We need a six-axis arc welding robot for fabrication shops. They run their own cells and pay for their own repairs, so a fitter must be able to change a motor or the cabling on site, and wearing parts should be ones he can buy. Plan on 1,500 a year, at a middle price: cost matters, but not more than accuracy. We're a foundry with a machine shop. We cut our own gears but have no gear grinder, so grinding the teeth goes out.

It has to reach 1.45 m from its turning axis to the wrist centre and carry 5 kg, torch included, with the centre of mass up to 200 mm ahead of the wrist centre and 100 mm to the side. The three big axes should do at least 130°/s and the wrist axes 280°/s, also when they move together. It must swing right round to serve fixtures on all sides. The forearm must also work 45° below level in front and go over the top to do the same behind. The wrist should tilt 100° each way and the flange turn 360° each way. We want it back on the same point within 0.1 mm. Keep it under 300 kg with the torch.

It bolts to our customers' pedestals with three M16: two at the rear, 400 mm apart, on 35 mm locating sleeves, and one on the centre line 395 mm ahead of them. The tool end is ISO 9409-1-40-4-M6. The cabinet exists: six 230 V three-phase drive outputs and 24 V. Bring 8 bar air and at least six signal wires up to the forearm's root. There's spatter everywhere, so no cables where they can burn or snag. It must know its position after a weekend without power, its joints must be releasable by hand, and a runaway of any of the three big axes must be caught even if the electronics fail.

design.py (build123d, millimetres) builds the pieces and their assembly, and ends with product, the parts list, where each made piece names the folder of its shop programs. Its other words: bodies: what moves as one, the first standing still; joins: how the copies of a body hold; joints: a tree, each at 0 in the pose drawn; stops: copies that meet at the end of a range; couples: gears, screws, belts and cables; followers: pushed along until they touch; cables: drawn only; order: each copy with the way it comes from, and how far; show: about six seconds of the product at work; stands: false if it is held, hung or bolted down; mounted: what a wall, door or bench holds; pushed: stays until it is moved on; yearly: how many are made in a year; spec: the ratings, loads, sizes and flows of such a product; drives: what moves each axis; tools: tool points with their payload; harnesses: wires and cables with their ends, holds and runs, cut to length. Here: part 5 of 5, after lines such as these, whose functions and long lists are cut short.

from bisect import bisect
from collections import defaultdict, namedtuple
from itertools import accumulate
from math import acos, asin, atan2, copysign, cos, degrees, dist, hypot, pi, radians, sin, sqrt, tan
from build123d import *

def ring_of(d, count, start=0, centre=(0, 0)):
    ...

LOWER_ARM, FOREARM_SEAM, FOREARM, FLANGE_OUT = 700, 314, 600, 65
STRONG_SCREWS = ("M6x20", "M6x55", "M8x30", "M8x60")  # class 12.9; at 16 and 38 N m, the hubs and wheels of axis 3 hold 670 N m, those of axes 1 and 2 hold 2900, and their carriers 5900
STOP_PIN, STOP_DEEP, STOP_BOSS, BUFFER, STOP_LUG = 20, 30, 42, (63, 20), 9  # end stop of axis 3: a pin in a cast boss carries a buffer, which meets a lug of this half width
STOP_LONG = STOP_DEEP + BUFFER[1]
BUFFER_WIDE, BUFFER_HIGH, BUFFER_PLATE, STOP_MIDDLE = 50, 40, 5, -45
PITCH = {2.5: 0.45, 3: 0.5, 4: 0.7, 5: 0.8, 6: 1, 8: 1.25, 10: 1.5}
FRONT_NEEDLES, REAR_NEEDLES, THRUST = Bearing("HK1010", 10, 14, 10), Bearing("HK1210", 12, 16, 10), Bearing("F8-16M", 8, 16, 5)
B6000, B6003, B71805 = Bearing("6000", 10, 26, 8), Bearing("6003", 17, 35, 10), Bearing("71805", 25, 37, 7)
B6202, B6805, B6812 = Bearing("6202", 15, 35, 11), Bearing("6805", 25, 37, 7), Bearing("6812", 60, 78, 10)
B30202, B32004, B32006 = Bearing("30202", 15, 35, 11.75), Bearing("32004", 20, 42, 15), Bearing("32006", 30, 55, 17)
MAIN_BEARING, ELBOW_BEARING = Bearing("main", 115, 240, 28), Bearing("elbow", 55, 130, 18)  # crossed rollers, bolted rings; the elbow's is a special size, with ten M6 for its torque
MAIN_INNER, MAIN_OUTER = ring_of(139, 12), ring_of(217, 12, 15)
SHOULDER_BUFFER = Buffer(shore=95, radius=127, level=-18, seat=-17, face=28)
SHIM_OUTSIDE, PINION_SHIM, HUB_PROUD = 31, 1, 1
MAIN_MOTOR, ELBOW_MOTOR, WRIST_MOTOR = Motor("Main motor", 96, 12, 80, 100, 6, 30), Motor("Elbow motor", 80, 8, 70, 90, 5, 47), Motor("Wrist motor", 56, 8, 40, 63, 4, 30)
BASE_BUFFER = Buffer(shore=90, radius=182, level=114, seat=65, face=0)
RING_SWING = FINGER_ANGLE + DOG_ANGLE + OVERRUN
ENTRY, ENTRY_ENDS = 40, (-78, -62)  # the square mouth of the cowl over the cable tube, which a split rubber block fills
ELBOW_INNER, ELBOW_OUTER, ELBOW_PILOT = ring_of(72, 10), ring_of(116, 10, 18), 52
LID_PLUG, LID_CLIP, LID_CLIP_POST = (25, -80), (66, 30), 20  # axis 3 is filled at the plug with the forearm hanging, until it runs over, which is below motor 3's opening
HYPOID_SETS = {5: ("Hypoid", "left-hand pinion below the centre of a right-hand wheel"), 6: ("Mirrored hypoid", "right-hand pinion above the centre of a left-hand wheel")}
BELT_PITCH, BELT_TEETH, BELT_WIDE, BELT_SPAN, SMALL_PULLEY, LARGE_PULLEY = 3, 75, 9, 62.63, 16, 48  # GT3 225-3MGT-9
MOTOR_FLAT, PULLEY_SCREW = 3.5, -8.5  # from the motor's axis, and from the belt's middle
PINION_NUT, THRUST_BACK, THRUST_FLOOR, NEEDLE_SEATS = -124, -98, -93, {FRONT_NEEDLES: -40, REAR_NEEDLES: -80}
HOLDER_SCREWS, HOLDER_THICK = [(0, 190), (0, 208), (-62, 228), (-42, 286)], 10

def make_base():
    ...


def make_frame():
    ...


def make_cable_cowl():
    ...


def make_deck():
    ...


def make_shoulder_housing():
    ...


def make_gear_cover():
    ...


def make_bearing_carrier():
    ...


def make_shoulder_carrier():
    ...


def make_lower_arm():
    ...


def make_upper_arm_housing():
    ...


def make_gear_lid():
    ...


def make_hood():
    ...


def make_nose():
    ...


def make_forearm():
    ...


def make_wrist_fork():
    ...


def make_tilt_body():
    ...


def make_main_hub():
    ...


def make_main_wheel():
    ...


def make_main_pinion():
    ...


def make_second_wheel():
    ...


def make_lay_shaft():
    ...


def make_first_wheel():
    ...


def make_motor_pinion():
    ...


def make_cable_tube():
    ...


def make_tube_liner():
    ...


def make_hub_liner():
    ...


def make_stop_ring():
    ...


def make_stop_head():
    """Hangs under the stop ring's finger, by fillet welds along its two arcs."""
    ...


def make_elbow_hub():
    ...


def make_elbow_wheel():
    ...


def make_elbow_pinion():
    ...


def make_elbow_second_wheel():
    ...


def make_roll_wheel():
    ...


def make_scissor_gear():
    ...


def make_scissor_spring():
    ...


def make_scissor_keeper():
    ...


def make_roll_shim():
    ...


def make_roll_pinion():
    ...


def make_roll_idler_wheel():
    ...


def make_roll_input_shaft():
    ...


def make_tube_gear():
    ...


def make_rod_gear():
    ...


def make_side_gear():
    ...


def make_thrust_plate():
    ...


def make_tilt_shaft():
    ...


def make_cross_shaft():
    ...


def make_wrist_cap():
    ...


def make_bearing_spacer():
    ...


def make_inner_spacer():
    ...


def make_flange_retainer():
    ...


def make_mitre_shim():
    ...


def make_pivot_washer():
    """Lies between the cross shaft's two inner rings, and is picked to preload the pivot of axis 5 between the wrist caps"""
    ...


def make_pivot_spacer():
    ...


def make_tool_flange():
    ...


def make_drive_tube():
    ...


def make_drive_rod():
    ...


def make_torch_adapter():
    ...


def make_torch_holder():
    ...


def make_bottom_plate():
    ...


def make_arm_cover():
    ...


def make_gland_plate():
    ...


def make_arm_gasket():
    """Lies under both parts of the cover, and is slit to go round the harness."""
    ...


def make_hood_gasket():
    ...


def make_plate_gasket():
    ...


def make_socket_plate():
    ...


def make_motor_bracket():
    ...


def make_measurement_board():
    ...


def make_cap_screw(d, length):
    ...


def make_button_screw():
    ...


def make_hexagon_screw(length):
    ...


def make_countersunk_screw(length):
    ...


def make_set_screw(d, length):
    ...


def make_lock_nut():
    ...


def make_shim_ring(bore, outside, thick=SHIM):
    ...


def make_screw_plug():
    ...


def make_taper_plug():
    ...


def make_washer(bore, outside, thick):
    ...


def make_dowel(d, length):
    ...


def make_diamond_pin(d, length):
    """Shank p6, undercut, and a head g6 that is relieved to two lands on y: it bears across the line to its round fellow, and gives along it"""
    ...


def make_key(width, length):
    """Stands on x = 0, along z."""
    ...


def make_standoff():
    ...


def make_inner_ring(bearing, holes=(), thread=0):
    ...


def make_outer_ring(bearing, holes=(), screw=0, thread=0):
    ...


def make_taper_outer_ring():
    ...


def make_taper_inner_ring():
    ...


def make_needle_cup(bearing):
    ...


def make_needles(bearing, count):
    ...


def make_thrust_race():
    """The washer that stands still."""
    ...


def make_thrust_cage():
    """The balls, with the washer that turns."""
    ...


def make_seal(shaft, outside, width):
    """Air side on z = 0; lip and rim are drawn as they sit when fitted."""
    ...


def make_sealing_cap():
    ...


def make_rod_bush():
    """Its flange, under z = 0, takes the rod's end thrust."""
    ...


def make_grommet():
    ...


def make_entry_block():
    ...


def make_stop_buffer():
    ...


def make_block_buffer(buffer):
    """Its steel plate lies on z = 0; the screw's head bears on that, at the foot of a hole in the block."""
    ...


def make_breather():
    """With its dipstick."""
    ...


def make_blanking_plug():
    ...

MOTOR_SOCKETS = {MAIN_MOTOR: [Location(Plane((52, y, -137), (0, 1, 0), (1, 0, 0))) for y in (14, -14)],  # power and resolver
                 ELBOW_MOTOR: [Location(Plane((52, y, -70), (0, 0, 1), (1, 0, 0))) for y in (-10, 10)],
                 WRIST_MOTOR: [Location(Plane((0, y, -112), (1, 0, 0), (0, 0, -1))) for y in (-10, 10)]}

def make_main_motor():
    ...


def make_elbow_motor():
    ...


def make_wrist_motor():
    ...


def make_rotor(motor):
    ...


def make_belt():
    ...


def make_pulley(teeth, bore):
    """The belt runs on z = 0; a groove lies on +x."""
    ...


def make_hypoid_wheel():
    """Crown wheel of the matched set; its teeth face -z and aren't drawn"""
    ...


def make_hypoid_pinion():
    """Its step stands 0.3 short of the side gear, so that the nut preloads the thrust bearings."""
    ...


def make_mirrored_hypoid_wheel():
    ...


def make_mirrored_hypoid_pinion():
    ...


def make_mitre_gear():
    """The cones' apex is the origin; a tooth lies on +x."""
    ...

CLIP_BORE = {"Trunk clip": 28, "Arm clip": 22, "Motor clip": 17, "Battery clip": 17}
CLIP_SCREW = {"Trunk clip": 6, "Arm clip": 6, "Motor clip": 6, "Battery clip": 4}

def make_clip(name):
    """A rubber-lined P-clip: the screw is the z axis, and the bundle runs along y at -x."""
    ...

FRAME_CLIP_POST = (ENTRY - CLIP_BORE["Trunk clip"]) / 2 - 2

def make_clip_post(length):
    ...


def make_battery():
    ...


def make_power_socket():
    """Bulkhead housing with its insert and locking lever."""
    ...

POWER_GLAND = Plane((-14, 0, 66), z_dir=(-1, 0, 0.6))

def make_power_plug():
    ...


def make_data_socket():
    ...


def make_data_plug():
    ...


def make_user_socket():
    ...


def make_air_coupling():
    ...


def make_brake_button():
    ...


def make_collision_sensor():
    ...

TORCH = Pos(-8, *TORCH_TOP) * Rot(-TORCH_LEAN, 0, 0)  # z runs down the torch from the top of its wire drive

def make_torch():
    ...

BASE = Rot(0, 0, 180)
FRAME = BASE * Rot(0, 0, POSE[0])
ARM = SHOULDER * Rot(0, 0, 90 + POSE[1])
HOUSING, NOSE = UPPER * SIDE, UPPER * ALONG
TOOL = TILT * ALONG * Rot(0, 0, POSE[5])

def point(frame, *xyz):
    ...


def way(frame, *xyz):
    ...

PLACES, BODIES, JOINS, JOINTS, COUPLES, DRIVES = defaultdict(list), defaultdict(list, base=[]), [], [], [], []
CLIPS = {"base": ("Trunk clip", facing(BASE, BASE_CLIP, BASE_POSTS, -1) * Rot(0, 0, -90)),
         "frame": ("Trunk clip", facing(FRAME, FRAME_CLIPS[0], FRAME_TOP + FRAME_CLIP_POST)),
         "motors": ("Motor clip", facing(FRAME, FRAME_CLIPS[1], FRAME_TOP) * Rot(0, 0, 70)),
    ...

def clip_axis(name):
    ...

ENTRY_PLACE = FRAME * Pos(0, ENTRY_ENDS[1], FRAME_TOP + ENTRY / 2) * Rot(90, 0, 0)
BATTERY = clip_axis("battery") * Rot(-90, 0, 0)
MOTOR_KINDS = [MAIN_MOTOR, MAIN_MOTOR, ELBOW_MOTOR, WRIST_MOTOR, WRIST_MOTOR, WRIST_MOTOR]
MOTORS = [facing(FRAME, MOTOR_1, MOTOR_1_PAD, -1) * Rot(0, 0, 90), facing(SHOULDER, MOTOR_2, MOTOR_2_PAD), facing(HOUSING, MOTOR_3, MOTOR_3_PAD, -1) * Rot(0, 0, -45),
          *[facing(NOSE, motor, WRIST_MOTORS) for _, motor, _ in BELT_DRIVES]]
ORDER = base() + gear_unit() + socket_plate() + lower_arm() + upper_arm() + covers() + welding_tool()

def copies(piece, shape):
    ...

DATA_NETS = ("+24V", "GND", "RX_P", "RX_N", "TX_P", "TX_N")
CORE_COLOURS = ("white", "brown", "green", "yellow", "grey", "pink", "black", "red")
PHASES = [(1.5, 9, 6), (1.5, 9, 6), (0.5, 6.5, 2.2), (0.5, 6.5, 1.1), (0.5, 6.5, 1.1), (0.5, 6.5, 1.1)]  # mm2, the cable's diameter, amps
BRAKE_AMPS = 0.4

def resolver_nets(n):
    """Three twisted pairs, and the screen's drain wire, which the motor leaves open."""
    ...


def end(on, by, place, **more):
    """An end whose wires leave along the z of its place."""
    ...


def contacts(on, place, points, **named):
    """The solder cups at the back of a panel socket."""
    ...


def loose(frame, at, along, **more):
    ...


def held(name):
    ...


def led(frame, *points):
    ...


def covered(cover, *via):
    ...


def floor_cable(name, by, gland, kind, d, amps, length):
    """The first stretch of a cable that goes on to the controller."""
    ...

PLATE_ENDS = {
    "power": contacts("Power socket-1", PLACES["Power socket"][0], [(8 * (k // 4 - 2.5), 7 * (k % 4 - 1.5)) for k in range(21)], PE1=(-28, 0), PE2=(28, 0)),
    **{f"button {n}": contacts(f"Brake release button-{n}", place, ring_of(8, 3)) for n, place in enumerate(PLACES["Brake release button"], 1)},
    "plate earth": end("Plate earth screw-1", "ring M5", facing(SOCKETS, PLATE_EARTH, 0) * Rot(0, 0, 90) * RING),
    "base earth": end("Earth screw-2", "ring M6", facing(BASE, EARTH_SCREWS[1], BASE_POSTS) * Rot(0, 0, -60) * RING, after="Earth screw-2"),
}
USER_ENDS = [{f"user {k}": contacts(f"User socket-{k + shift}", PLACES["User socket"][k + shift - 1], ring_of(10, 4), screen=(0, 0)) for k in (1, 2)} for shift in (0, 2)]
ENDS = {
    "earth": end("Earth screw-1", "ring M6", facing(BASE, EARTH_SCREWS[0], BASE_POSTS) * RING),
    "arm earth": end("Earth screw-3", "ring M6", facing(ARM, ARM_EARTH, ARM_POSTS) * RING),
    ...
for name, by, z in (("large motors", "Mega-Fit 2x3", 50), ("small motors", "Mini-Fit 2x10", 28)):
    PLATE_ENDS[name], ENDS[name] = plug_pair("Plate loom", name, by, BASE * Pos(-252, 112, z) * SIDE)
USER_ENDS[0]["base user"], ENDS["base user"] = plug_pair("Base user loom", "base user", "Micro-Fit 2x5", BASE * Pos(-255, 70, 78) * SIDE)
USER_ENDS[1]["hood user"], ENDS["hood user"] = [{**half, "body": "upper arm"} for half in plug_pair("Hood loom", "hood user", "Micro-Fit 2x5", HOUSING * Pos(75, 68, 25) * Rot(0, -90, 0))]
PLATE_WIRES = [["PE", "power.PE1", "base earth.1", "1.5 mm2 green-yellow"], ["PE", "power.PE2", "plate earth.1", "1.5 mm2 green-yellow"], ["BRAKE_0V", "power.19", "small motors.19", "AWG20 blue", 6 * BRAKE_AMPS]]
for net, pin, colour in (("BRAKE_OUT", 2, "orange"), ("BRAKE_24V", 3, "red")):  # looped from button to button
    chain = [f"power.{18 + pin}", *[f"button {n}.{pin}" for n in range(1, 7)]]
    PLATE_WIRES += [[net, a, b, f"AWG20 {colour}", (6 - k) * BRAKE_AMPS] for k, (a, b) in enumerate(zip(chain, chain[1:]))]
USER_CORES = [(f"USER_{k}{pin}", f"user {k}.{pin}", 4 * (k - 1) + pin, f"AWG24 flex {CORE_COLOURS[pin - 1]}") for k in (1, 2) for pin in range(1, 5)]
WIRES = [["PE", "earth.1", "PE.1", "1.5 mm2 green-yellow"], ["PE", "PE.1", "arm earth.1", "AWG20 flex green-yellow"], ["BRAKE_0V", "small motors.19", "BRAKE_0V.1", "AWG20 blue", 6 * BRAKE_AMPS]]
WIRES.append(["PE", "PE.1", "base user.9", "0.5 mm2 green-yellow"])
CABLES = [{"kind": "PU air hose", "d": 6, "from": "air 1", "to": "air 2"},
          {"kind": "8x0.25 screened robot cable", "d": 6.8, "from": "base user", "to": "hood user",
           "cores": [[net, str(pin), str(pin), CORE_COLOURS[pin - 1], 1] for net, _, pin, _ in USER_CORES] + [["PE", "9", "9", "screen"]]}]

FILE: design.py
for n, (motor, place, (size, across, amps)) in enumerate(zip(MOTOR_KINDS, MOTORS, PHASES), 1):
    case, sealed = next(drive["by"][0] for drive in DRIVES if drive["joint"] == f"axis {n}"), motor is MAIN_MOTOR
    for name, by, socket in zip(("motor", "resolver"), ("M17 7", "M12 8") if sealed else ("Micro-Fit 2x4", "JST PH 7"), MOTOR_SOCKETS[motor]):
        ENDS[f"{name} {n}"] = end(case, by, place * socket, keyed="by the length of its branch")
    ENDS[f"board {n}"] = {"board": "Measurement board-1", "ref": f"J{n + 1}", "keyed": "by the length of its branch"}
    feeds = [(f"{phase}{n}", f"power.{3 * n - 2 + k}", f"large motors.{3 * n - 2 + k}" if sealed else f"small motors.{3 * n - 8 + k}", size, colour, amps)
             for k, (phase, colour) in enumerate(zip("UVW", ("brown", "black", "grey")))]
    feeds += [("PE", None, "PE.1", size, "green-yellow"), (f"BRAKE{n}", f"button {n}.1", f"small motors.{12 + n}", 0.25, "red", BRAKE_AMPS),
              ("BRAKE_0V", None, "BRAKE_0V.1", 0.25, "blue", BRAKE_AMPS), ("PE", None, "PE.1", 0.5, "green-yellow")]  # the last is the screen's drain wire
    cores = []
    for pin, (net, source, inline, mm2, colour, *load) in enumerate(feeds, 1):
        core = len(feeds) * (n - 1) + pin
        PLATE_WIRES += [[net, source, inline, f"{mm2} mm2 {colour}", *load]] * bool(source)
        WIRES.append([net, inline, f"sheaths.{core}", f"{mm2} mm2 {colour}", *load])
        cores.append([net, str(core), str(pin), f"{colour} {mm2} mm2", *load])
    CABLES.append({"kind": f"4x{size}+2x0.25 screened robot cable 600 V, fine-stranded torsion grade", "d": across, "from": "sheaths", "to": f"motor {n}", "cores": cores})
    CABLES.append({"kind": "3x2x0.14 screened robot cable", "d": 4.2, "from": f"board {n}", "to": f"resolver {n}",
                   "cores": [[net, str(k + 1), str(k + 1), CORE_COLOURS[k], 0.03] for k, net in enumerate(resolver_nets(n))]})

PLATE_HOLDS = {"loom": loose(BASE, (-280, 182, 42), (1, -0.3, -0.2)), "buttons": loose(BASE, (-292, 150, 52), (0, 1, 0))}
PLATE_RUNS = [*[["loom", length, name] for name, length in (("power", 61), ("large motors", 70), ("small motors", 75), ("base earth", 110), ("buttons", 38))], ["loom", 200, "plate earth"],
              *[["buttons", length, f"button {n}"] for n, length in enumerate((55, 47, 60, 70, 65, 70), 1)]]
HOLDS = {**{name: held(name) for name in CLIPS if name != "battery"},
         "entry": loose(ENTRY_PLACE, (0, 0, (ENTRY_ENDS[1] - ENTRY_ENDS[0]) / 2), (0, 0, 1), by="Entry block-1", after="Entry block-1"),
         "fan": loose(clip_axis("base"), (0, -46, 0), (0, 1, 0)), "elbow": loose(HOUSING, (105, -6, 86), (-1, -0.3, 0))}
RUNS = [  # ends and holds in turn, with the free length from each to the next
    covered("braid", "fan", 46, "base"),
    ["base", 900, *led(BASE, (-90, -45, 32), (0, -120, 26), (95, -85, 26), (115, 10, 26), (55, 75, 28), (0, 35, 55), (0, 0, 130)), *led(FRAME, (0, 8, 200), (0, -15, 247)), "entry"],
    covered("sleeve", "entry", 42, "frame"),
    covered("sleeve", "frame", 790, *led(FRAME, (10, -235, 275), (70, -300, 370), (140, -285, 470)), *led(ARM, (0, 0, -146), (70, -5, -85), (170, -7, -95)), "arm foot"),
    covered("braid", "arm foot", 55, "arm head"),
    ["arm head", 630, *led(ARM, (400, -14, -112), (560, -7, -105), (660, 0, -110)), *led(HOUSING, (0, 0, -120), (-5, 0, -30), (20, 8, 14)), "housing"],
    ["housing", 170, *led(HOUSING, (115, 18, 20), (148, 20, 54)), "elbow"],
    ["fan", 68, "sheaths"],
    *[["sheaths", length, name] for name, length in (("PE", 110), ("BRAKE_0V", 100), ("large motors", 85), ("small motors", 90))],
    ["PE", 70, "earth"], ["arm head", 95, "arm earth"], ["fan", 100, "base user"], ["fan", 160, "air 1"],
    *[["fan", length, f"board {n}"] for n, length in enumerate((240, 220, 200, 180, 165, 150), 1)],
    covered("sleeve", "frame", 164, *led(FRAME, (-50, -175, 262)), "motors"),
    ["motors", 300, *led(FRAME, (-200, -120, 320), (-185, -95, 420)), "motor 1"], ["motors", 305, *led(FRAME, (-185, -120, 320), (-160, -85, 425)), "resolver 1"],
    ["motors", 220, *led(FRAME, (-210, -132, 306)), "motor 2"], ["motors", 175, *led(FRAME, (-185, -135, 292)), "resolver 2"],
    *[["elbow", length, name] for name, length in (("motor 5", 87), ("resolver 5", 105), ("motor 6", 91), ("resolver 6", 90))],
    *[["housing", length, name] for name, length in (("motor 3", 117), ("resolver 3", 125), ("hood user", 108))],
    *[["housing", 290, *led(HOUSING, (125, -8, 28), (146, -60, 30), (128, -105, 45), (85, -116, 58)), name] for name in ("motor 4", "resolver 4")],  # round the back of motor 3
    ["housing", 230, *led(HOUSING, (140, 45, 10), (150, 72, 25), (118, 74, 38), (100, 50, 55)), "air 2"],
]
USER_LOOMS = [
    {"name": name, "after": after, "ends": ends, "runs": [covered("twisted", plug, length, *via, f"user {k}") for k, length in enumerate(lengths, 1)],
     "wires": [[net, cup, f"{plug}.{pin}", wire, 1] for net, cup, pin, wire in USER_CORES] + [["PE", "user 2.screen", f"{plug}.9", "AWG24 flex green-yellow"]]}
    for name, after, ends, plug, lengths, via in (("Base user loom", "Battery-1", USER_ENDS[0], "base user", (80, 110), []),
                                                  ("Hood loom", "Air coupling-2", USER_ENDS[1], "hood user", (200, 260), led(HOUSING, (10, 66, 40), (20, 55, 62))))]
DATA_ENDS = {"socket": contacts("Data socket-1", PLACES["Data socket"][0], ring_of(11, 6)), "board": {"board": "Measurement board-1", "ref": "J1"}}
BATTERY_ENDS = {"cell": end("Battery-1", "lead", BATTERY * Pos(0, 0, 26)), "board": {"board": "Measurement board-1", "ref": "J8"}}
SENSOR_ENDS = {"sensor": end("Collision sensor-1", "lead", TOOL * Rot(0, 0, -35) * Pos(0, -36.5, 115) * Rot(90, 0, 0)), "torch": end("Torch-1", "M8 3", TOOL * TORCH * Rot(0, 0, 35) * Pos(0, 20, -45) * Rot(-90, 0, 0))}

HARNESSES = [
    {"name": "Manipulator", "after": "Timing belt-3", "ends": ENDS, "holds": HOLDS, "runs": RUNS, "wires": WIRES, "cables": CABLES},
    {"name": "Plate loom", "after": "Battery-1", "ends": PLATE_ENDS, "holds": PLATE_HOLDS, "runs": PLATE_RUNS, "wires": PLATE_WIRES},
    *USER_LOOMS,
    {"name": "Data link", "after": "Battery-1", "ends": DATA_ENDS, "runs": [{"via": ["socket", 115, "board"], "cover": "twisted"}],
     "wires": [[net, f"socket.{k + 1}", f"board.{k + 1}", f"AWG24 {CORE_COLOURS[k]}", 0.3] for k, net in enumerate(DATA_NETS)]},
    {"name": "Battery lead", "after": "Battery-1", "ends": BATTERY_ENDS, "runs": [["cell", 60, "board"]],
     "wires": [["VBAT", "cell.1", "board.1", "AWG26 red", 0.02], ["GND", "cell.2", "board.2", "AWG26 black", 0.02]]},
    {"name": "Sensor lead", "ends": SENSOR_ENDS, "runs": [["sensor", 85, "torch"]],
     "cables": [{"kind": "2x0.25 PUR cable", "d": 3.5, "from": "sensor", "to": "torch", "cores": [[f"CRASH_{k}", str(k), str(k), CORE_COLOURS[k - 1], 0.1] for k in (1, 2)]}]},
    floor_cable("Power", "heavy-duty", Location(POWER_GLAND) * Pos(0, 0, 50), "22x1.5 grey cable", 16, 6, 214),
    floor_cable("Data", "M23", Pos(0, 0, 64), "6x0.25 grey screened cable", 7, 0.3, 295),
]
TORCH_HOSE = {"d": 34, "finish": "black rubber",
              "through": [["flange", point(TOOL * TORCH, 0, 0, -62), way(TOOL * TORCH, 0, 0, -1)], ["flange", point(FRAME, 690, 105, 790), way(FRAME, -1, 0.1, 0)],
                          ["frame", point(FRAME, 290, 180, 722), way(FRAME, -1, 0.2, -0.05)], ["frame", point(FRAME, 0, 240, 795), way(FRAME, -1, 0.2, 0.5)]]}
TORCH_LEAD = {"d": 8, "finish": "grey plastic",  # the wire drive's own lead is tied along the hose
              "through": [["flange", point(TOOL * TORCH, 12, -22, 0), way(TOOL * TORCH, 0, 0, -1)], *[[body, [x, y, z + 24], along] for body, (x, y, z), along in TORCH_HOSE["through"][1:]]]}


if __name__ == "__main__":
    assembly = Compound(children=[
        *copies("Base", make_base()),  # Base
        *copies("Stop ring", make_stop_ring()),  # Stop ring
        *copies("Stop head", make_stop_head()),  # Stop head
        *copies("Base buffer", make_block_buffer(BASE_BUFFER)),  # Base buffer
        *copies("Shoulder buffer", make_block_buffer(SHOULDER_BUFFER)),  # Shoulder buffer
        *copies("Stop buffer", make_stop_buffer()),  # Stop buffer
        *copies("Blanking plug", make_blanking_plug()),  # Blanking plug
        *copies("Frame", make_frame()),  # Frame
        *copies("Deck", make_deck()),  # Deck
        *copies("Shoulder housing", make_shoulder_housing()),  # Shoulder housing
        *copies("Bearing carrier", make_bearing_carrier()),  # Bearing carrier
        *copies("Shoulder carrier", make_shoulder_carrier()),  # Shoulder carrier
        *copies("Main bearing inner ring", make_inner_ring(MAIN_BEARING, MAIN_INNER, 8)),  # Main bearing inner ring
        *copies("Main bearing outer ring", make_outer_ring(MAIN_BEARING, MAIN_OUTER, 8)),  # Main bearing outer ring
        *copies("Main wheel", make_main_wheel()),  # Main wheel
        *copies("Main hub", make_main_hub()),  # Main hub
        *copies("Cable tube", make_cable_tube()),  # Cable tube
        *copies("Tube liner", make_tube_liner()),  # Tube liner
        *copies("Cable cowl", make_cable_cowl()),  # Cable cowl
        *copies("Entry block", make_entry_block()),  # Entry block
        *copies("Main pinion", make_main_pinion()),  # Main pinion
        *copies("Second wheel", make_second_wheel()),  # Second wheel
        *copies("Pinion shim", make_shim_ring(B32004.bore, SHIM_OUTSIDE, PINION_SHIM)),  # Pinion shim
        *copies("Lay shaft", make_lay_shaft()),  # Lay shaft
        *copies("First wheel", make_first_wheel()),  # First wheel
        *copies("Sealing cap", make_sealing_cap()),  # Sealing cap
        *copies("Gear cover", make_gear_cover()),  # Gear cover
        *copies("Screw plug", make_screw_plug()),  # Screw plug
        *copies("Taper plug", make_taper_plug()),  # Taper plug
        *copies("Breather", make_breather()),  # Breather
        *copies("Frame clip post", make_clip_post(FRAME_CLIP_POST)),  # Frame clip post
        *copies("Trunk clip", make_clip("Trunk clip")),  # Trunk clip
        *copies("Motor clip", make_clip("Motor clip")),  # Motor clip
        *copies("Main motor", make_main_motor()),  # Main motor
        *copies("Main motor rotor", make_rotor(MAIN_MOTOR)),  # Main motor rotor
        *copies("Motor pinion", make_motor_pinion()),  # Motor pinion
        *copies("Socket plate", make_socket_plate()),  # Socket plate
        *copies("Plate gasket", make_plate_gasket()),  # Plate gasket
        *copies("Plate earth screw", make_cap_screw(5, 6)),  # Plate earth screw
        *copies("Standoff", make_standoff()),  # Standoff
        *copies("Power socket", make_power_socket()),  # Power socket
        *copies("Data socket", make_data_socket()),  # Data socket
        *copies("User socket", make_user_socket()),  # User socket
        *copies("Air coupling", make_air_coupling()),  # Air coupling
        *copies("Brake release button", make_brake_button()),  # Brake release button
        *copies("Measurement board", make_measurement_board()),  # Measurement board
        *copies("Battery clip", make_clip("Battery clip")),  # Battery clip
        *copies("Battery", make_battery()),  # Battery
        *copies("Earth screw", make_cap_screw(6, 12)),  # Earth screw
        *copies("Lower arm", make_lower_arm()),  # Lower arm
        *copies("Arm clip", make_clip("Arm clip")),  # Arm clip
        *copies("Upper arm housing", make_upper_arm_housing()),  # Upper arm housing
        *copies("Elbow bearing inner ring", make_inner_ring(ELBOW_BEARING, ELBOW_INNER, 6)),  # Elbow bearing inner ring
        *copies("Elbow bearing outer ring", make_outer_ring(ELBOW_BEARING, ELBOW_OUTER, thread=6)),  # Elbow bearing outer ring
        *copies("Elbow wheel", make_elbow_wheel()),  # Elbow wheel
        *copies("Elbow pinion", make_elbow_pinion()),  # Elbow pinion
        *copies("Elbow second wheel", make_elbow_second_wheel()),  # Elbow second wheel
        *copies("Elbow hub", make_elbow_hub()),  # Elbow hub
        *copies("Hub liner", make_hub_liner()),  # Hub liner
        *copies("Gear lid", make_gear_lid()),  # Gear lid
        *copies("Clip post", make_clip_post(LID_CLIP_POST)),  # Clip post
        *copies("Elbow motor", make_elbow_motor()),  # Elbow motor
        *copies("Elbow motor rotor", make_rotor(ELBOW_MOTOR)),  # Elbow motor rotor
        *copies("Roll pinion", make_roll_pinion()),  # Roll pinion
        *copies("Roll idler wheel", make_roll_idler_wheel()),  # Roll idler wheel
        *copies("Roll input shaft", make_roll_input_shaft()),  # Roll input shaft
        *copies("Nose", make_nose()),  # Nose
        *copies("Forearm", make_forearm()),  # Forearm
        *copies("Roll wheel", make_roll_wheel()),  # Roll wheel
        *copies("Scissor gear", make_scissor_gear()),  # Scissor gear
        *copies("Scissor spring", make_scissor_spring()),  # Scissor spring
        *copies("Scissor keeper", make_scissor_keeper()),  # Scissor keeper
        *copies("Axis 4 pulley", make_pulley(LARGE_PULLEY, 10)),  # Axis 4 pulley
        *copies("Roll shim", make_roll_shim()),  # Roll shim
        *copies("Drive tube", make_drive_tube()),  # Drive tube
        *copies("Drive rod", make_drive_rod()),  # Drive rod
        *copies("Tube gear", make_tube_gear()),  # Tube gear
        *copies("Rod gear", make_rod_gear()),  # Rod gear
        *copies("Rod bush", make_rod_bush()),  # Rod bush
        *copies("Axis 5 pulley", make_pulley(LARGE_PULLEY, 17)),  # Axis 5 pulley
        *copies("Axis 6 pulley", make_pulley(LARGE_PULLEY, 8)),  # Axis 6 pulley
        *copies("Wrist fork", make_wrist_fork()),  # Wrist fork
        *copies("Tilt body", make_tilt_body()),  # Tilt body
        *copies("Tool flange", make_tool_flange()),  # Tool flange
        *copies("Mitre gear", make_mitre_gear()),  # Mitre gear
        *copies("Bearing spacer", make_bearing_spacer()),  # Bearing spacer
        *copies("Inner spacer", make_inner_spacer()),  # Inner spacer
        *copies("Flange retainer", make_flange_retainer()),  # Flange retainer
        *copies("Mitre shim", make_mitre_shim()),  # Mitre shim
        *copies("Washer", make_washer(4.3, 14, 2)),  # Washer
        *copies("Hypoid pinion", make_hypoid_pinion()),  # Hypoid pinion
        *copies("Side gear", make_side_gear()),  # Side gear
        *copies("Thrust plate", make_thrust_plate()),  # Thrust plate
        *copies("Needle bearing HK1010 cup", make_needle_cup(FRONT_NEEDLES)),  # Needle bearing HK1010 cup
        *copies("Needle bearing HK1010 needles", make_needles(FRONT_NEEDLES, 18)),  # Needle bearing HK1010 needles
        *copies("Needle bearing HK1210 cup", make_needle_cup(REAR_NEEDLES)),  # Needle bearing HK1210 cup
        *copies("Needle bearing HK1210 needles", make_needles(REAR_NEEDLES, 22)),  # Needle bearing HK1210 needles
        *copies("Thrust race", make_thrust_race()),  # Thrust race
        *copies("Thrust cage", make_thrust_cage()),  # Thrust cage
        *copies("Lock nut", make_lock_nut()),  # Lock nut
        *copies("Tilt shaft", make_tilt_shaft()),  # Tilt shaft
        *copies("Cross shaft", make_cross_shaft()),  # Cross shaft
        *copies("Hypoid wheel", make_hypoid_wheel()),  # Hypoid wheel
        *copies("Mirrored hypoid pinion", make_mirrored_hypoid_pinion()),  # Mirrored hypoid pinion
        *copies("Mirrored hypoid wheel", make_mirrored_hypoid_wheel()),  # Mirrored hypoid wheel
        *copies("Pivot spacer", make_pivot_spacer()),  # Pivot spacer
        *copies("Pivot washer", make_pivot_washer()),  # Pivot washer
        *copies("Wrist cap", make_wrist_cap()),  # Wrist cap
        *copies("Motor bracket", make_motor_bracket()),  # Motor bracket
        *copies("Wrist motor", make_wrist_motor()),  # Wrist motor
        *copies("Wrist motor rotor", make_rotor(WRIST_MOTOR)),  # Wrist motor rotor
        *copies("Motor pulley", make_pulley(SMALL_PULLEY, 8)),  # Motor pulley
        *copies("Timing belt", make_belt()),  # Timing belt
        *copies("Bottom plate", make_bottom_plate()),  # Bottom plate
        *copies("Arm cover", make_arm_cover()),  # Arm cover
        *copies("Gland plate", make_gland_plate()),  # Gland plate
        *copies("Arm gasket", make_arm_gasket()),  # Arm gasket
        *copies("Grommet", make_grommet()),  # Grommet
        *copies("Hood", make_hood()),  # Hood
        *copies("Hood gasket", make_hood_gasket()),  # Hood gasket
        *copies("Power plug", make_power_plug()),  # Power plug
        *copies("Data plug", make_data_plug()),  # Data plug
        *copies("Torch adapter", make_torch_adapter()),  # Torch adapter
        *copies("Collision sensor", make_collision_sensor()),  # Collision sensor
        *copies("Torch holder", make_torch_holder()),  # Torch holder
        *copies("Torch", make_torch()),  # Torch
        *copies("Bearing 6000 inner ring", make_inner_ring(B6000)),  # Bearing 6000 inner ring
        *copies("Bearing 6000 outer ring", make_outer_ring(B6000)),  # Bearing 6000 outer ring
        *copies("Bearing 6003 inner ring", make_inner_ring(B6003)),  # Bearing 6003 inner ring
        *copies("Bearing 6003 outer ring", make_outer_ring(B6003)),  # Bearing 6003 outer ring
        *copies("Bearing 6202 inner ring", make_inner_ring(B6202)),  # Bearing 6202 inner ring
        *copies("Bearing 6202 outer ring", make_outer_ring(B6202)),  # Bearing 6202 outer ring
        *copies("Bearing 6805 inner ring", make_inner_ring(B6805)),  # Bearing 6805 inner ring
        *copies("Bearing 6805 outer ring", make_outer_ring(B6805)),  # Bearing 6805 outer ring
        *copies("Bearing 6812 inner ring", make_inner_ring(B6812)),  # Bearing 6812 inner ring
        *copies("Bearing 6812 outer ring", make_outer_ring(B6812)),  # Bearing 6812 outer ring
        *copies("Bearing 71805 inner ring", make_inner_ring(B71805)),  # Bearing 71805 inner ring
        *copies("Bearing 71805 outer ring", make_outer_ring(B71805)),  # Bearing 71805 outer ring
        *copies("Bearing 30202 inner ring", make_taper_inner_ring()),  # Bearing 30202 inner ring
        *copies("Bearing 30202 outer ring", make_taper_outer_ring()),  # Bearing 30202 outer ring
        *copies("Bearing 32004 inner ring", make_inner_ring(B32004)),  # Bearing 32004 inner ring
        *copies("Bearing 32004 outer ring", make_outer_ring(B32004)),  # Bearing 32004 outer ring
        *copies("Bearing 32006 inner ring", make_inner_ring(B32006)),  # Bearing 32006 inner ring
        *copies("Bearing 32006 outer ring", make_outer_ring(B32006)),  # Bearing 32006 outer ring
        *copies("Button screw M5x10", make_button_screw()),  # Button screw M5x10
        *copies("Countersunk screw M3x10", make_countersunk_screw(10)),  # Countersunk screw M3x10
        *copies("Dowel 6x16", make_dowel(6, 16)),  # Dowel 6x16
        *copies("Dowel 8x20", make_dowel(8, 20)),  # Dowel 8x20
        *copies("Diamond pin 6x16", make_diamond_pin(6, 16)),  # Diamond pin 6x16
        *copies("Diamond pin 8x20", make_diamond_pin(8, 20)),  # Diamond pin 8x20
        *copies("Dowel 20x50", make_dowel(STOP_PIN, STOP_LONG)),  # Dowel 20x50
        *copies("Hexagon screw M4x12", make_hexagon_screw(12)),  # Hexagon screw M4x12
        *copies("Key 2x8", make_key(2, 8)),  # Key 2x8
        *copies("Key 2x10", make_key(2, 10)),  # Key 2x10
        *copies("Key 2x16", make_key(2, 16)),  # Key 2x16
        *copies("Key 3x8", make_key(3, 8)),  # Key 3x8
        *copies("Key 3x10", make_key(3, 10)),  # Key 3x10
        *copies("Key 4x8", make_key(4, 8)),  # Key 4x8
        *copies("Key 4x14", make_key(4, 14)),  # Key 4x14
        *copies("Key 5x14", make_key(5, 14)),  # Key 5x14
        *copies("Key 6x10", make_key(6, 10)),  # Key 6x10
        *copies("Key 6x16", make_key(6, 16)),  # Key 6x16
        *copies("Key 8x40", make_key(8, 40)),  # Key 8x40
        *copies("Screw M2.5x10", make_cap_screw(2.5, 10)),  # Screw M2.5x10
        *copies("Screw M3x6", make_cap_screw(3, 6)),  # Screw M3x6
        *copies("Screw M4x6", make_cap_screw(4, 6)),  # Screw M4x6
        *copies("Screw M4x8", make_cap_screw(4, 8)),  # Screw M4x8
        *copies("Screw M4x12", make_cap_screw(4, 12)),  # Screw M4x12
        *copies("Screw M4x16", make_cap_screw(4, 16)),  # Screw M4x16
        *copies("Screw M5x12", make_cap_screw(5, 12)),  # Screw M5x12
        *copies("Screw M5x16", make_cap_screw(5, 16)),  # Screw M5x16
        *copies("Screw M5x20", make_cap_screw(5, 20)),  # Screw M5x20
        *copies("Screw M5x25", make_cap_screw(5, 25)),  # Screw M5x25
        *copies("Screw M6x12", make_cap_screw(6, 12)),  # Screw M6x12
        *copies("Screw M6x16", make_cap_screw(6, 16)),  # Screw M6x16
        *copies("Screw M6x20", make_cap_screw(6, 20)),  # Screw M6x20
        *copies("Screw M6x25", make_cap_screw(6, 25)),  # Screw M6x25
        *copies("Screw M6x30", make_cap_screw(6, 30)),  # Screw M6x30
        *copies("Screw M6x35", make_cap_screw(6, 35)),  # Screw M6x35
        *copies("Screw M6x40", make_cap_screw(6, 40)),  # Screw M6x40
        *copies("Screw M6x55", make_cap_screw(6, 55)),  # Screw M6x55
        *copies("Screw M8x25", make_cap_screw(8, 25)),  # Screw M8x25
        *copies("Screw M8x30", make_cap_screw(8, 30)),  # Screw M8x30
        *copies("Screw M8x60", make_cap_screw(8, 60)),  # Screw M8x60
        *copies("Screw M8x120", make_cap_screw(8, 120)),  # Screw M8x120
        *copies("Screw M10x70", make_cap_screw(10, 70)),  # Screw M10x70
        *copies("Seal 10x22x7", make_seal(10, 22, 7)),  # Seal 10x22x7
        *copies("Seal 17x30x7", make_seal(17, 30, 7)),  # Seal 17x30x7
        *copies("Seal 28x35x4", make_seal(28, 35, 4)),  # Seal 28x35x4
        *copies("Seal 50x65x8", make_seal(50, 65, 8)),  # Seal 50x65x8
        *copies("Seal 70x90x10", make_seal(70, 90, 10)),  # Seal 70x90x10
        *copies("Seal 85x100x9", make_seal(85, 100, 9)),  # Seal 85x100x9
        *copies("Seal 160x190x15", make_seal(160, 190, 15)),  # Seal 160x190x15
        *copies("Set screw M3x4", make_set_screw(3, 4)),  # Set screw M3x4
        *copies("Set screw M4x6", make_set_screw(4, 6)),  # Set screw M4x6
        *copies("Shim ring 8x14", make_shim_ring(8, 14)),  # Shim ring 8x14
        *copies("Shim ring 15x21", make_shim_ring(15, 21)),  # Shim ring 15x21
        *copies("Shim ring 19x26", make_shim_ring(19, 26)),  # Shim ring 19x26
    ])

# ================================================================ the product

ORANGE = "#ee8a35 paint"
PAINTED_SCREWS = ("M5x20", "M6x35", "M6x40", "M8x120")  # of hood, wrist, nose and gear cover
GEAR_STEEL, SHAFT_STEEL = "case-hardening steel 16MnCr5", "alloy steel 42CrMo4"


def made(material, finish, *names):
    return {name: {"folder": name.lower().replace(" ", "_"), "material": material, "finish": finish} for name in names}


def bought(what, material, finish, grams, *threads, **more):
    return {"bought": what, "material": material, "finish": finish, "grams": grams, **({"threads": list(threads)} if threads else {}), **more}


def female(d, start, end):
    return {"male": False, "d": d, "pitch": PITCH[d], "from": start, "to": end}


def tapped(d, points, start, end):
    return [female(d, (*at, start), (*at, end)) for at in points]


def holder_threads(points):
    return [female(6, (0, *at), (-13, *at)) for at in points]


def male(d, pitch, length=12, start=0):
    return {"male": True, "d": d, "pitch": pitch, "from": [0, 0, start], "to": [0, 0, start - length]}


def unit(fixed, moving, what, finish, grams, fixed_threads=(), moving_threads=()):
    return {fixed: bought(what, "steel", finish, grams[0], *fixed_threads), moving: bought(what, "steel", "ground steel", grams[1], *moving_threads)}


def rolling_bearing(size, grams):
    kind = {"3": "taper roller bearing", "6": "sealed " * (size in (B6003, B6805)) + "deep groove ball bearing", "7": "angular contact ball bearing, 25 degrees, matched for preload,"}[size.name[0]]
    what = f"{kind} {size.name}, {size.bore} x {size.outside} x {size.width}" + ", clearance C3" * (size is B6003)  # both rings of the drive tube's front bearing are pressed
    return unit(f"Bearing {size.name} outer ring", f"Bearing {size.name} inner ring", what, "ground steel", (0.6 * grams, 0.4 * grams))


def needle_bearing(size, grams):
    return unit(f"Needle bearing {size.name} cup", f"Needle bearing {size.name} needles", f"drawn cup needle bearing {size.name}, {size.bore} x {size.outside} x {size.width}", "steel", grams)


def standard(kind, describe):
    """An entry for each size of a standard part that the robot uses."""
    return {name: describe(name.rpartition(" ")[2]) for name in PLACES if name.rpartition(" ")[0] == kind and name[-1].isdigit()}


PIECES = {
    **made("cast iron", ORANGE, "Base", "Frame", "Deck", "Shoulder housing", "Gear cover", "Bearing carrier", "Shoulder carrier"),
    **made("ductile iron", ORANGE, "Lower arm", "Forearm", "Tilt body"),
    **made("aluminium A356", ORANGE, "Upper arm housing", "Hood", "Nose", "Wrist fork", "Cable cowl"),
    **made("aluminium A356", "aluminium", "Gear lid"),
    **made(GEAR_STEEL, "ground steel", "Main wheel", "Main pinion", "Second wheel", "Lay shaft", "First wheel", "Motor pinion", "Elbow wheel", "Elbow pinion", "Elbow second wheel",
           "Roll wheel", "Scissor gear", "Roll pinion", "Roll idler wheel", "Roll input shaft", "Tube gear", "Rod gear", "Side gear"),
    **made(SHAFT_STEEL, "steel", "Main hub", "Elbow hub", "Tilt shaft", "Cross shaft", "Tool flange"),
    **made("steel C45", "steel", "Cable tube", "Drive tube", "Drive rod", "Thrust plate", "Bearing spacer", "Inner spacer", "Pivot spacer"),
    **made("steel C45", ORANGE, "Flange retainer"),
    **made("spring steel", "steel", "Scissor spring"),
    **made("acetal (POM)", "black plastic", "Tube liner", "Hub liner"),
    **made("rubber NBR", "black rubber", "Plate gasket", "Arm gasket", "Hood gasket"),
    **made("aluminium 6061-T6", ORANGE, "Wrist cap"),
    **made("aluminium 6061-T6", "aluminium", "Torch adapter", "Torch holder"),
    **made("mild steel S235", ORANGE, "Socket plate"),
    **made("aluminium 5052-H32", ORANGE, "Arm cover", "Gland plate"),
    **made("galvanised steel DX51D", "zinc steel", "Bottom plate"),
    **made("structural steel S355", "zinc steel", "Motor bracket", "Stop ring", "Stop head"),
    **made("stainless steel 304", "stainless steel", "Roll shim", "Scissor keeper", "Mitre shim", "Pivot washer"),
    **made("FR4", "green plastic", "Measurement board"),
    **unit("Main motor", "Main motor rotor", "AC servomotor 230 V 1.4 kW, 4.4 N m, 6 A, 4500 rpm, with resolver, 24 V brake with varistor, oil seal and bored shaft", ORANGE, (4600, 1100)),
    **unit("Elbow motor", "Elbow motor rotor", "AC servomotor 230 V 500 W, 1.6 N m, 2.2 A, 4500 rpm, with resolver, 24 V brake with varistor, oil seal and bored shaft", "black paint", (2200, 600)),
    **unit("Wrist motor", "Wrist motor rotor", "AC servomotor 230 V 200 W, 0.64 N m, 1.1 A, 4500 rpm, with resolver and 24 V brake with varistor", "black paint", (1050, 250),
           tapped(4, ring_of(WRIST_MOTOR.circle, 4, 45), 0, -WRIST_MOTOR.plate)),
    **unit("Main bearing outer ring", "Main bearing inner ring", "bolted crossed roller bearing 115 x 240 x 28, static 135 kN", "ground steel", (4100, 2700), (), tapped(8, MAIN_INNER, MAIN_BEARING.width, 0)),
    **unit("Elbow bearing outer ring", "Elbow bearing inner ring", "bolted crossed roller bearing 55 x 130 x 18, static 38 kN, made to order", "ground steel", (800, 580),
           tapped(6, ELBOW_OUTER, ELBOW_BEARING.width, 0), tapped(6, ELBOW_INNER, ELBOW_BEARING.width, 0)),
    **{name: entry for size, grams in ((B6000, 19), (B6003, 39), (B6202, 45), (B6805, 22), (B6812, 110), (B71805, 21), (B32004, 97), (B32006, 170)) for name, entry in rolling_bearing(size, grams).items()},
    **{name: entry for size, grams in ((FRONT_NEEDLES, (2.25, 1.84)), (REAR_NEEDLES, (2.53, 2.07))) for name, entry in needle_bearing(size, grams).items()},
    **unit("Bearing 30202 outer ring", "Bearing 30202 inner ring", "taper roller bearing 30202, 15 x 35 x 11.75", "ground steel", (16, 34)),
    **unit("Thrust race", "Thrust cage", "thrust ball bearing F8-16M, 8 x 16 x 5, static 5 kN", "ground steel", (1.6, 2.4)),
    **{name: entry for kind, hands in HYPOID_SETS.values() for name, entry in unit(
        f"{kind} wheel", f"{kind} pinion", f"hypoid reducer set 30 : 1, module 1, offset 18, {hands}, hardened and lapped, shank and hub ground to order", "blackened steel", (130, 38), (), [male(5, 0.8, 7.5, PINION_NUT)]).items()},
    "Mitre gear": bought("mitre bevel gear, module 1.5, 21 teeth, hardened, bore 12 with keyway", "steel", "blackened steel", 35),
    "Timing belt": bought("high-torque timing belt GT3 3MGT, round-tooth 3 mm, 9 wide, endless, 225 long, 75 teeth, glass cords", "rubber", "black rubber", 4.4, flexible=True),
    "Motor pulley": bought("timing pulley GT3 3MGT, 16 teeth, flanged, bored to 8", "steel", "steel", 17, female(3, (4, 0, PULLEY_SCREW), (8, 0, PULLEY_SCREW))),
    **{f"Axis {n} pulley": bought(f"timing pulley GT3 3MGT, 48 teeth, bore {bore} with keyway", "aluminium", "aluminium", 44, female(4, (0, bore / 2, 0), (0, 21, 0))) for n, bore in ((4, 10), (5, 17), (6, 8))},
    "Rod bush": bought("wrapped flanged bush 8 x 10 x 9.5, PTFE-lined", "bronze", "bronze", 2),
    "Sealing cap": bought("end cover seal 70 x 10, NBR", "rubber NBR", "black rubber", 45),
    "Screw plug": bought("screw plug DIN 908 M10 x 1 with sealing face", "steel", ORANGE, 6, male(10, 1, 8)),
    "Taper plug": bought("taper screw plug DIN 906 M10 x 1", "steel", "zinc steel", 3.9, male(10, 1, 8)),
    "Breather": bought("gearbox breather plug M10 x 1 with filter and dipstick", "brass", "nickel", 24, male(10, 1, 8)),
    "Blanking plug": bought("threaded blanking plug M10, nylon", "plastic", "black plastic", 2.5, male(10, 1.5, 10)),
    "Stop buffer": bought(f"hollow buffer {STOP_PIN} x {BUFFER[0]} x {BUFFER[1]}, polyurethane rubber 90 Shore A", "rubber", "black rubber", 70),
    **{name: bought(f"block buffer {BUFFER_WIDE} x {BUFFER_HIGH} x {abs(buffer.face - buffer.seat)}, polyurethane rubber {buffer.shore} Shore A, bonded to a {BUFFER_PLATE} mm steel plate", "rubber", "black rubber", grams)
       for name, buffer, grams in (("Base buffer", BASE_BUFFER, 210), ("Shoulder buffer", SHOULDER_BUFFER, 165))},
    "Grommet": bought("split rubber grommet, hole 50, bore 22, sheet 2", "rubber", "black rubber", 18),
    "Entry block": bought("split rubber cable entry grommet 40 x 40, bore 28", "rubber", "black rubber", 19),
    **{name: bought(f"P-clip {bore} mm, rubber-lined steel, M{CLIP_SCREW[name]}", "zinc steel", "zinc steel", round(0.6 * bore)) for name, bore in CLIP_BORE.items()},
    "Clip post": bought("spacer sleeve 6.4 x 12 x 20", "aluminium", "aluminium", 4),
    "Frame clip post": bought("spacer sleeve 6.4 x 12 x 4", "aluminium", "aluminium", 0.9),
    "Battery": bought("lithium thionyl chloride battery 3.6 V 3.6 Ah, size A, primary, with fuse and leads", "plastic", "white plastic", 24),
    "Power socket": bought("heavy-duty bulkhead socket size 10 B, modular insert of 6 pins 40 A and 20 pins 10 A, 400 V, in a frame with two leading earth contacts, with locking lever", "aluminium", "grey paint", 190),
    "Power plug": bought("heavy-duty hood plug size 10 B, side entry, with gland M32", "aluminium", "dark grey paint", 290),
    "Data socket": bought("M23 panel socket, 12 pins, M20 x 1.5", "brass", "nickel", 45, male(20, 1.5)),
    "Data plug": bought("M23 cable plug, 12 pins", "brass", "nickel", 90),
    "User socket": bought("M23 panel socket, 6 pins, M20 x 1.5, with dust cap", "brass", ORANGE, 55, male(20, 1.5)),
    "Air coupling": bought("bulkhead push-in fitting for 6 mm hose, M14 x 1, 10 bar", "brass", "nickel", 25, male(14, 1)),
    "Brake release button": bought("shrouded panel push button 16 mm, momentary, changeover, 24 V 5 A", "stainless steel", "stainless steel", 15, male(16, 1)),
    "Collision sensor": bought("torch collision sensor, spring-loaded, insulating, with break contact", "aluminium", "aluminium", 950, *holder_threads(HOLDER_SCREWS[:2])),
    "Torch": bought("push-pull MIG/MAG robot torch 350 A, straight neck, with threaded inserts", "plastic", "dark grey plastic", 1800, *holder_threads(HOLDER_SCREWS[2:])),
    "Standoff": {"bought": "STANDOFF M3x12"},
    "Earth screw": {"bought": "ISO4762 M6x12"},
    "Plate earth screw": {"bought": "ISO4762 M5x6"},
    "Lock nut": {"bought": "ISO7040 M5"},
    "Pinion shim": bought(f"shim ring {B32004.bore} x {SHIM_OUTSIDE} x {PINION_SHIM}, spring steel", "steel", "steel", 3.4),
    "Washer": bought("thick washer 4.3 x 14 x 2, hardened", "steel", "zinc steel", 2.2),
    **standard("Screw", lambda size: {"bought": f"ISO4762 {size}" + " 12.9" * (size in STRONG_SCREWS), **({"finish": ORANGE} if size in PAINTED_SCREWS else {})}),
    **standard("Hexagon screw", lambda size: {"bought": f"ISO4017 {size}"}),
    **standard("Shim ring", lambda size: {"bought": f"shim ring {size.replace('x', ' x ')} x 0.5, steel, DIN 988", "material": "steel", "finish": "steel"}),
    **standard("Button screw", lambda size: {"bought": f"ISO7380 {size}"}),
    **standard("Countersunk screw", lambda size: {"bought": f"ISO10642 {size}", "finish": ORANGE}),
    **standard("Set screw", lambda size: {"bought": f"ISO4026 {size}"}),
    **standard("Dowel", lambda size: {"bought": f"ISO2338 {size}"}),
    **standard("Diamond pin", lambda size: {"bought": f"diamond locating pin {size.replace('x', ' p6 x ')}, straight, hardened and ground", "material": "steel", "finish": "ground steel"}),
    **standard("Key", lambda size: {"bought": f"parallel key DIN 6885 A, {size.replace('x', ' wide, ')} long", "material": "steel", "finish": "steel"}),
    **standard("Seal", lambda size: {"bought": "NBR lip seal with garter spring, for shaft {}, bore {}, {} wide".format(*size.split("x")), "material": "rubber NBR", "finish": "black rubber"}),
}

product = {
    "name": "Six-axis arc welding robot",
    "yearly": 1500,
    "pieces": PIECES,
    "bodies": BODIES,
    "joins": JOINS,
    "joints": JOINTS,
    "couples": COUPLES,
    "followers": [{"joint": "stop ring", "between": ["Stop ring-1", "Bearing carrier-1"], "pushed": True}],
    "stops": [{"joint": "stop ring", "at": side * RING_SWING, "between": ["Stop head-1", f"Base buffer-{k}"]} for k, side in ((1, 1), (2, -1))],
    "drives": DRIVES,
    "tools": [{"on": "Tool flange-1", "at": point(TOOL, 0, 0, FLANGE_OUT), "payload_kg": 5}],
    "harnesses": HARNESSES,
    "cables": [TORCH_HOSE, TORCH_LEAD],
    "order": ORDER,
    "show": [
        {"move": {"axis 1": -10, "axis 2": 3, "axis 3": -5, "axis 6": 20}, "seconds": 1.5, "steady": True},
        {"move": {"axis 2": -25, "axis 3": -15, "axis 4": -50, "axis 5": -25, "axis 6": 0}, "seconds": 1},
        {"move": {"axis 1": -185, "axis 4": -100, "axis 6": 90}, "seconds": 1.6},
        {"move": {"axis 2": 5, "axis 3": -8, "axis 5": 0}, "seconds": 0.8},
        {"move": {"axis 2": -25, "axis 3": -15, "axis 5": -25}, "seconds": 0.6},
        {"move": {f"axis {n}": 0 for n in range(1, 7)}, "seconds": 1.6},
    ],
    "stands": False,  # it is bolted down
    "mounted": ["Base-1"],
    "spec": {"grams": 253500,
             "mates": [["Tool flange-1", "PCD 40"]],
             "flows": [{"of": "air", "bar": 8, "in": point(PLACES["Air coupling"][0], 0, 0, 12), "out": point(PLACES["Air coupling"][1], 0, 0, 12), "bore": 4}]},
}
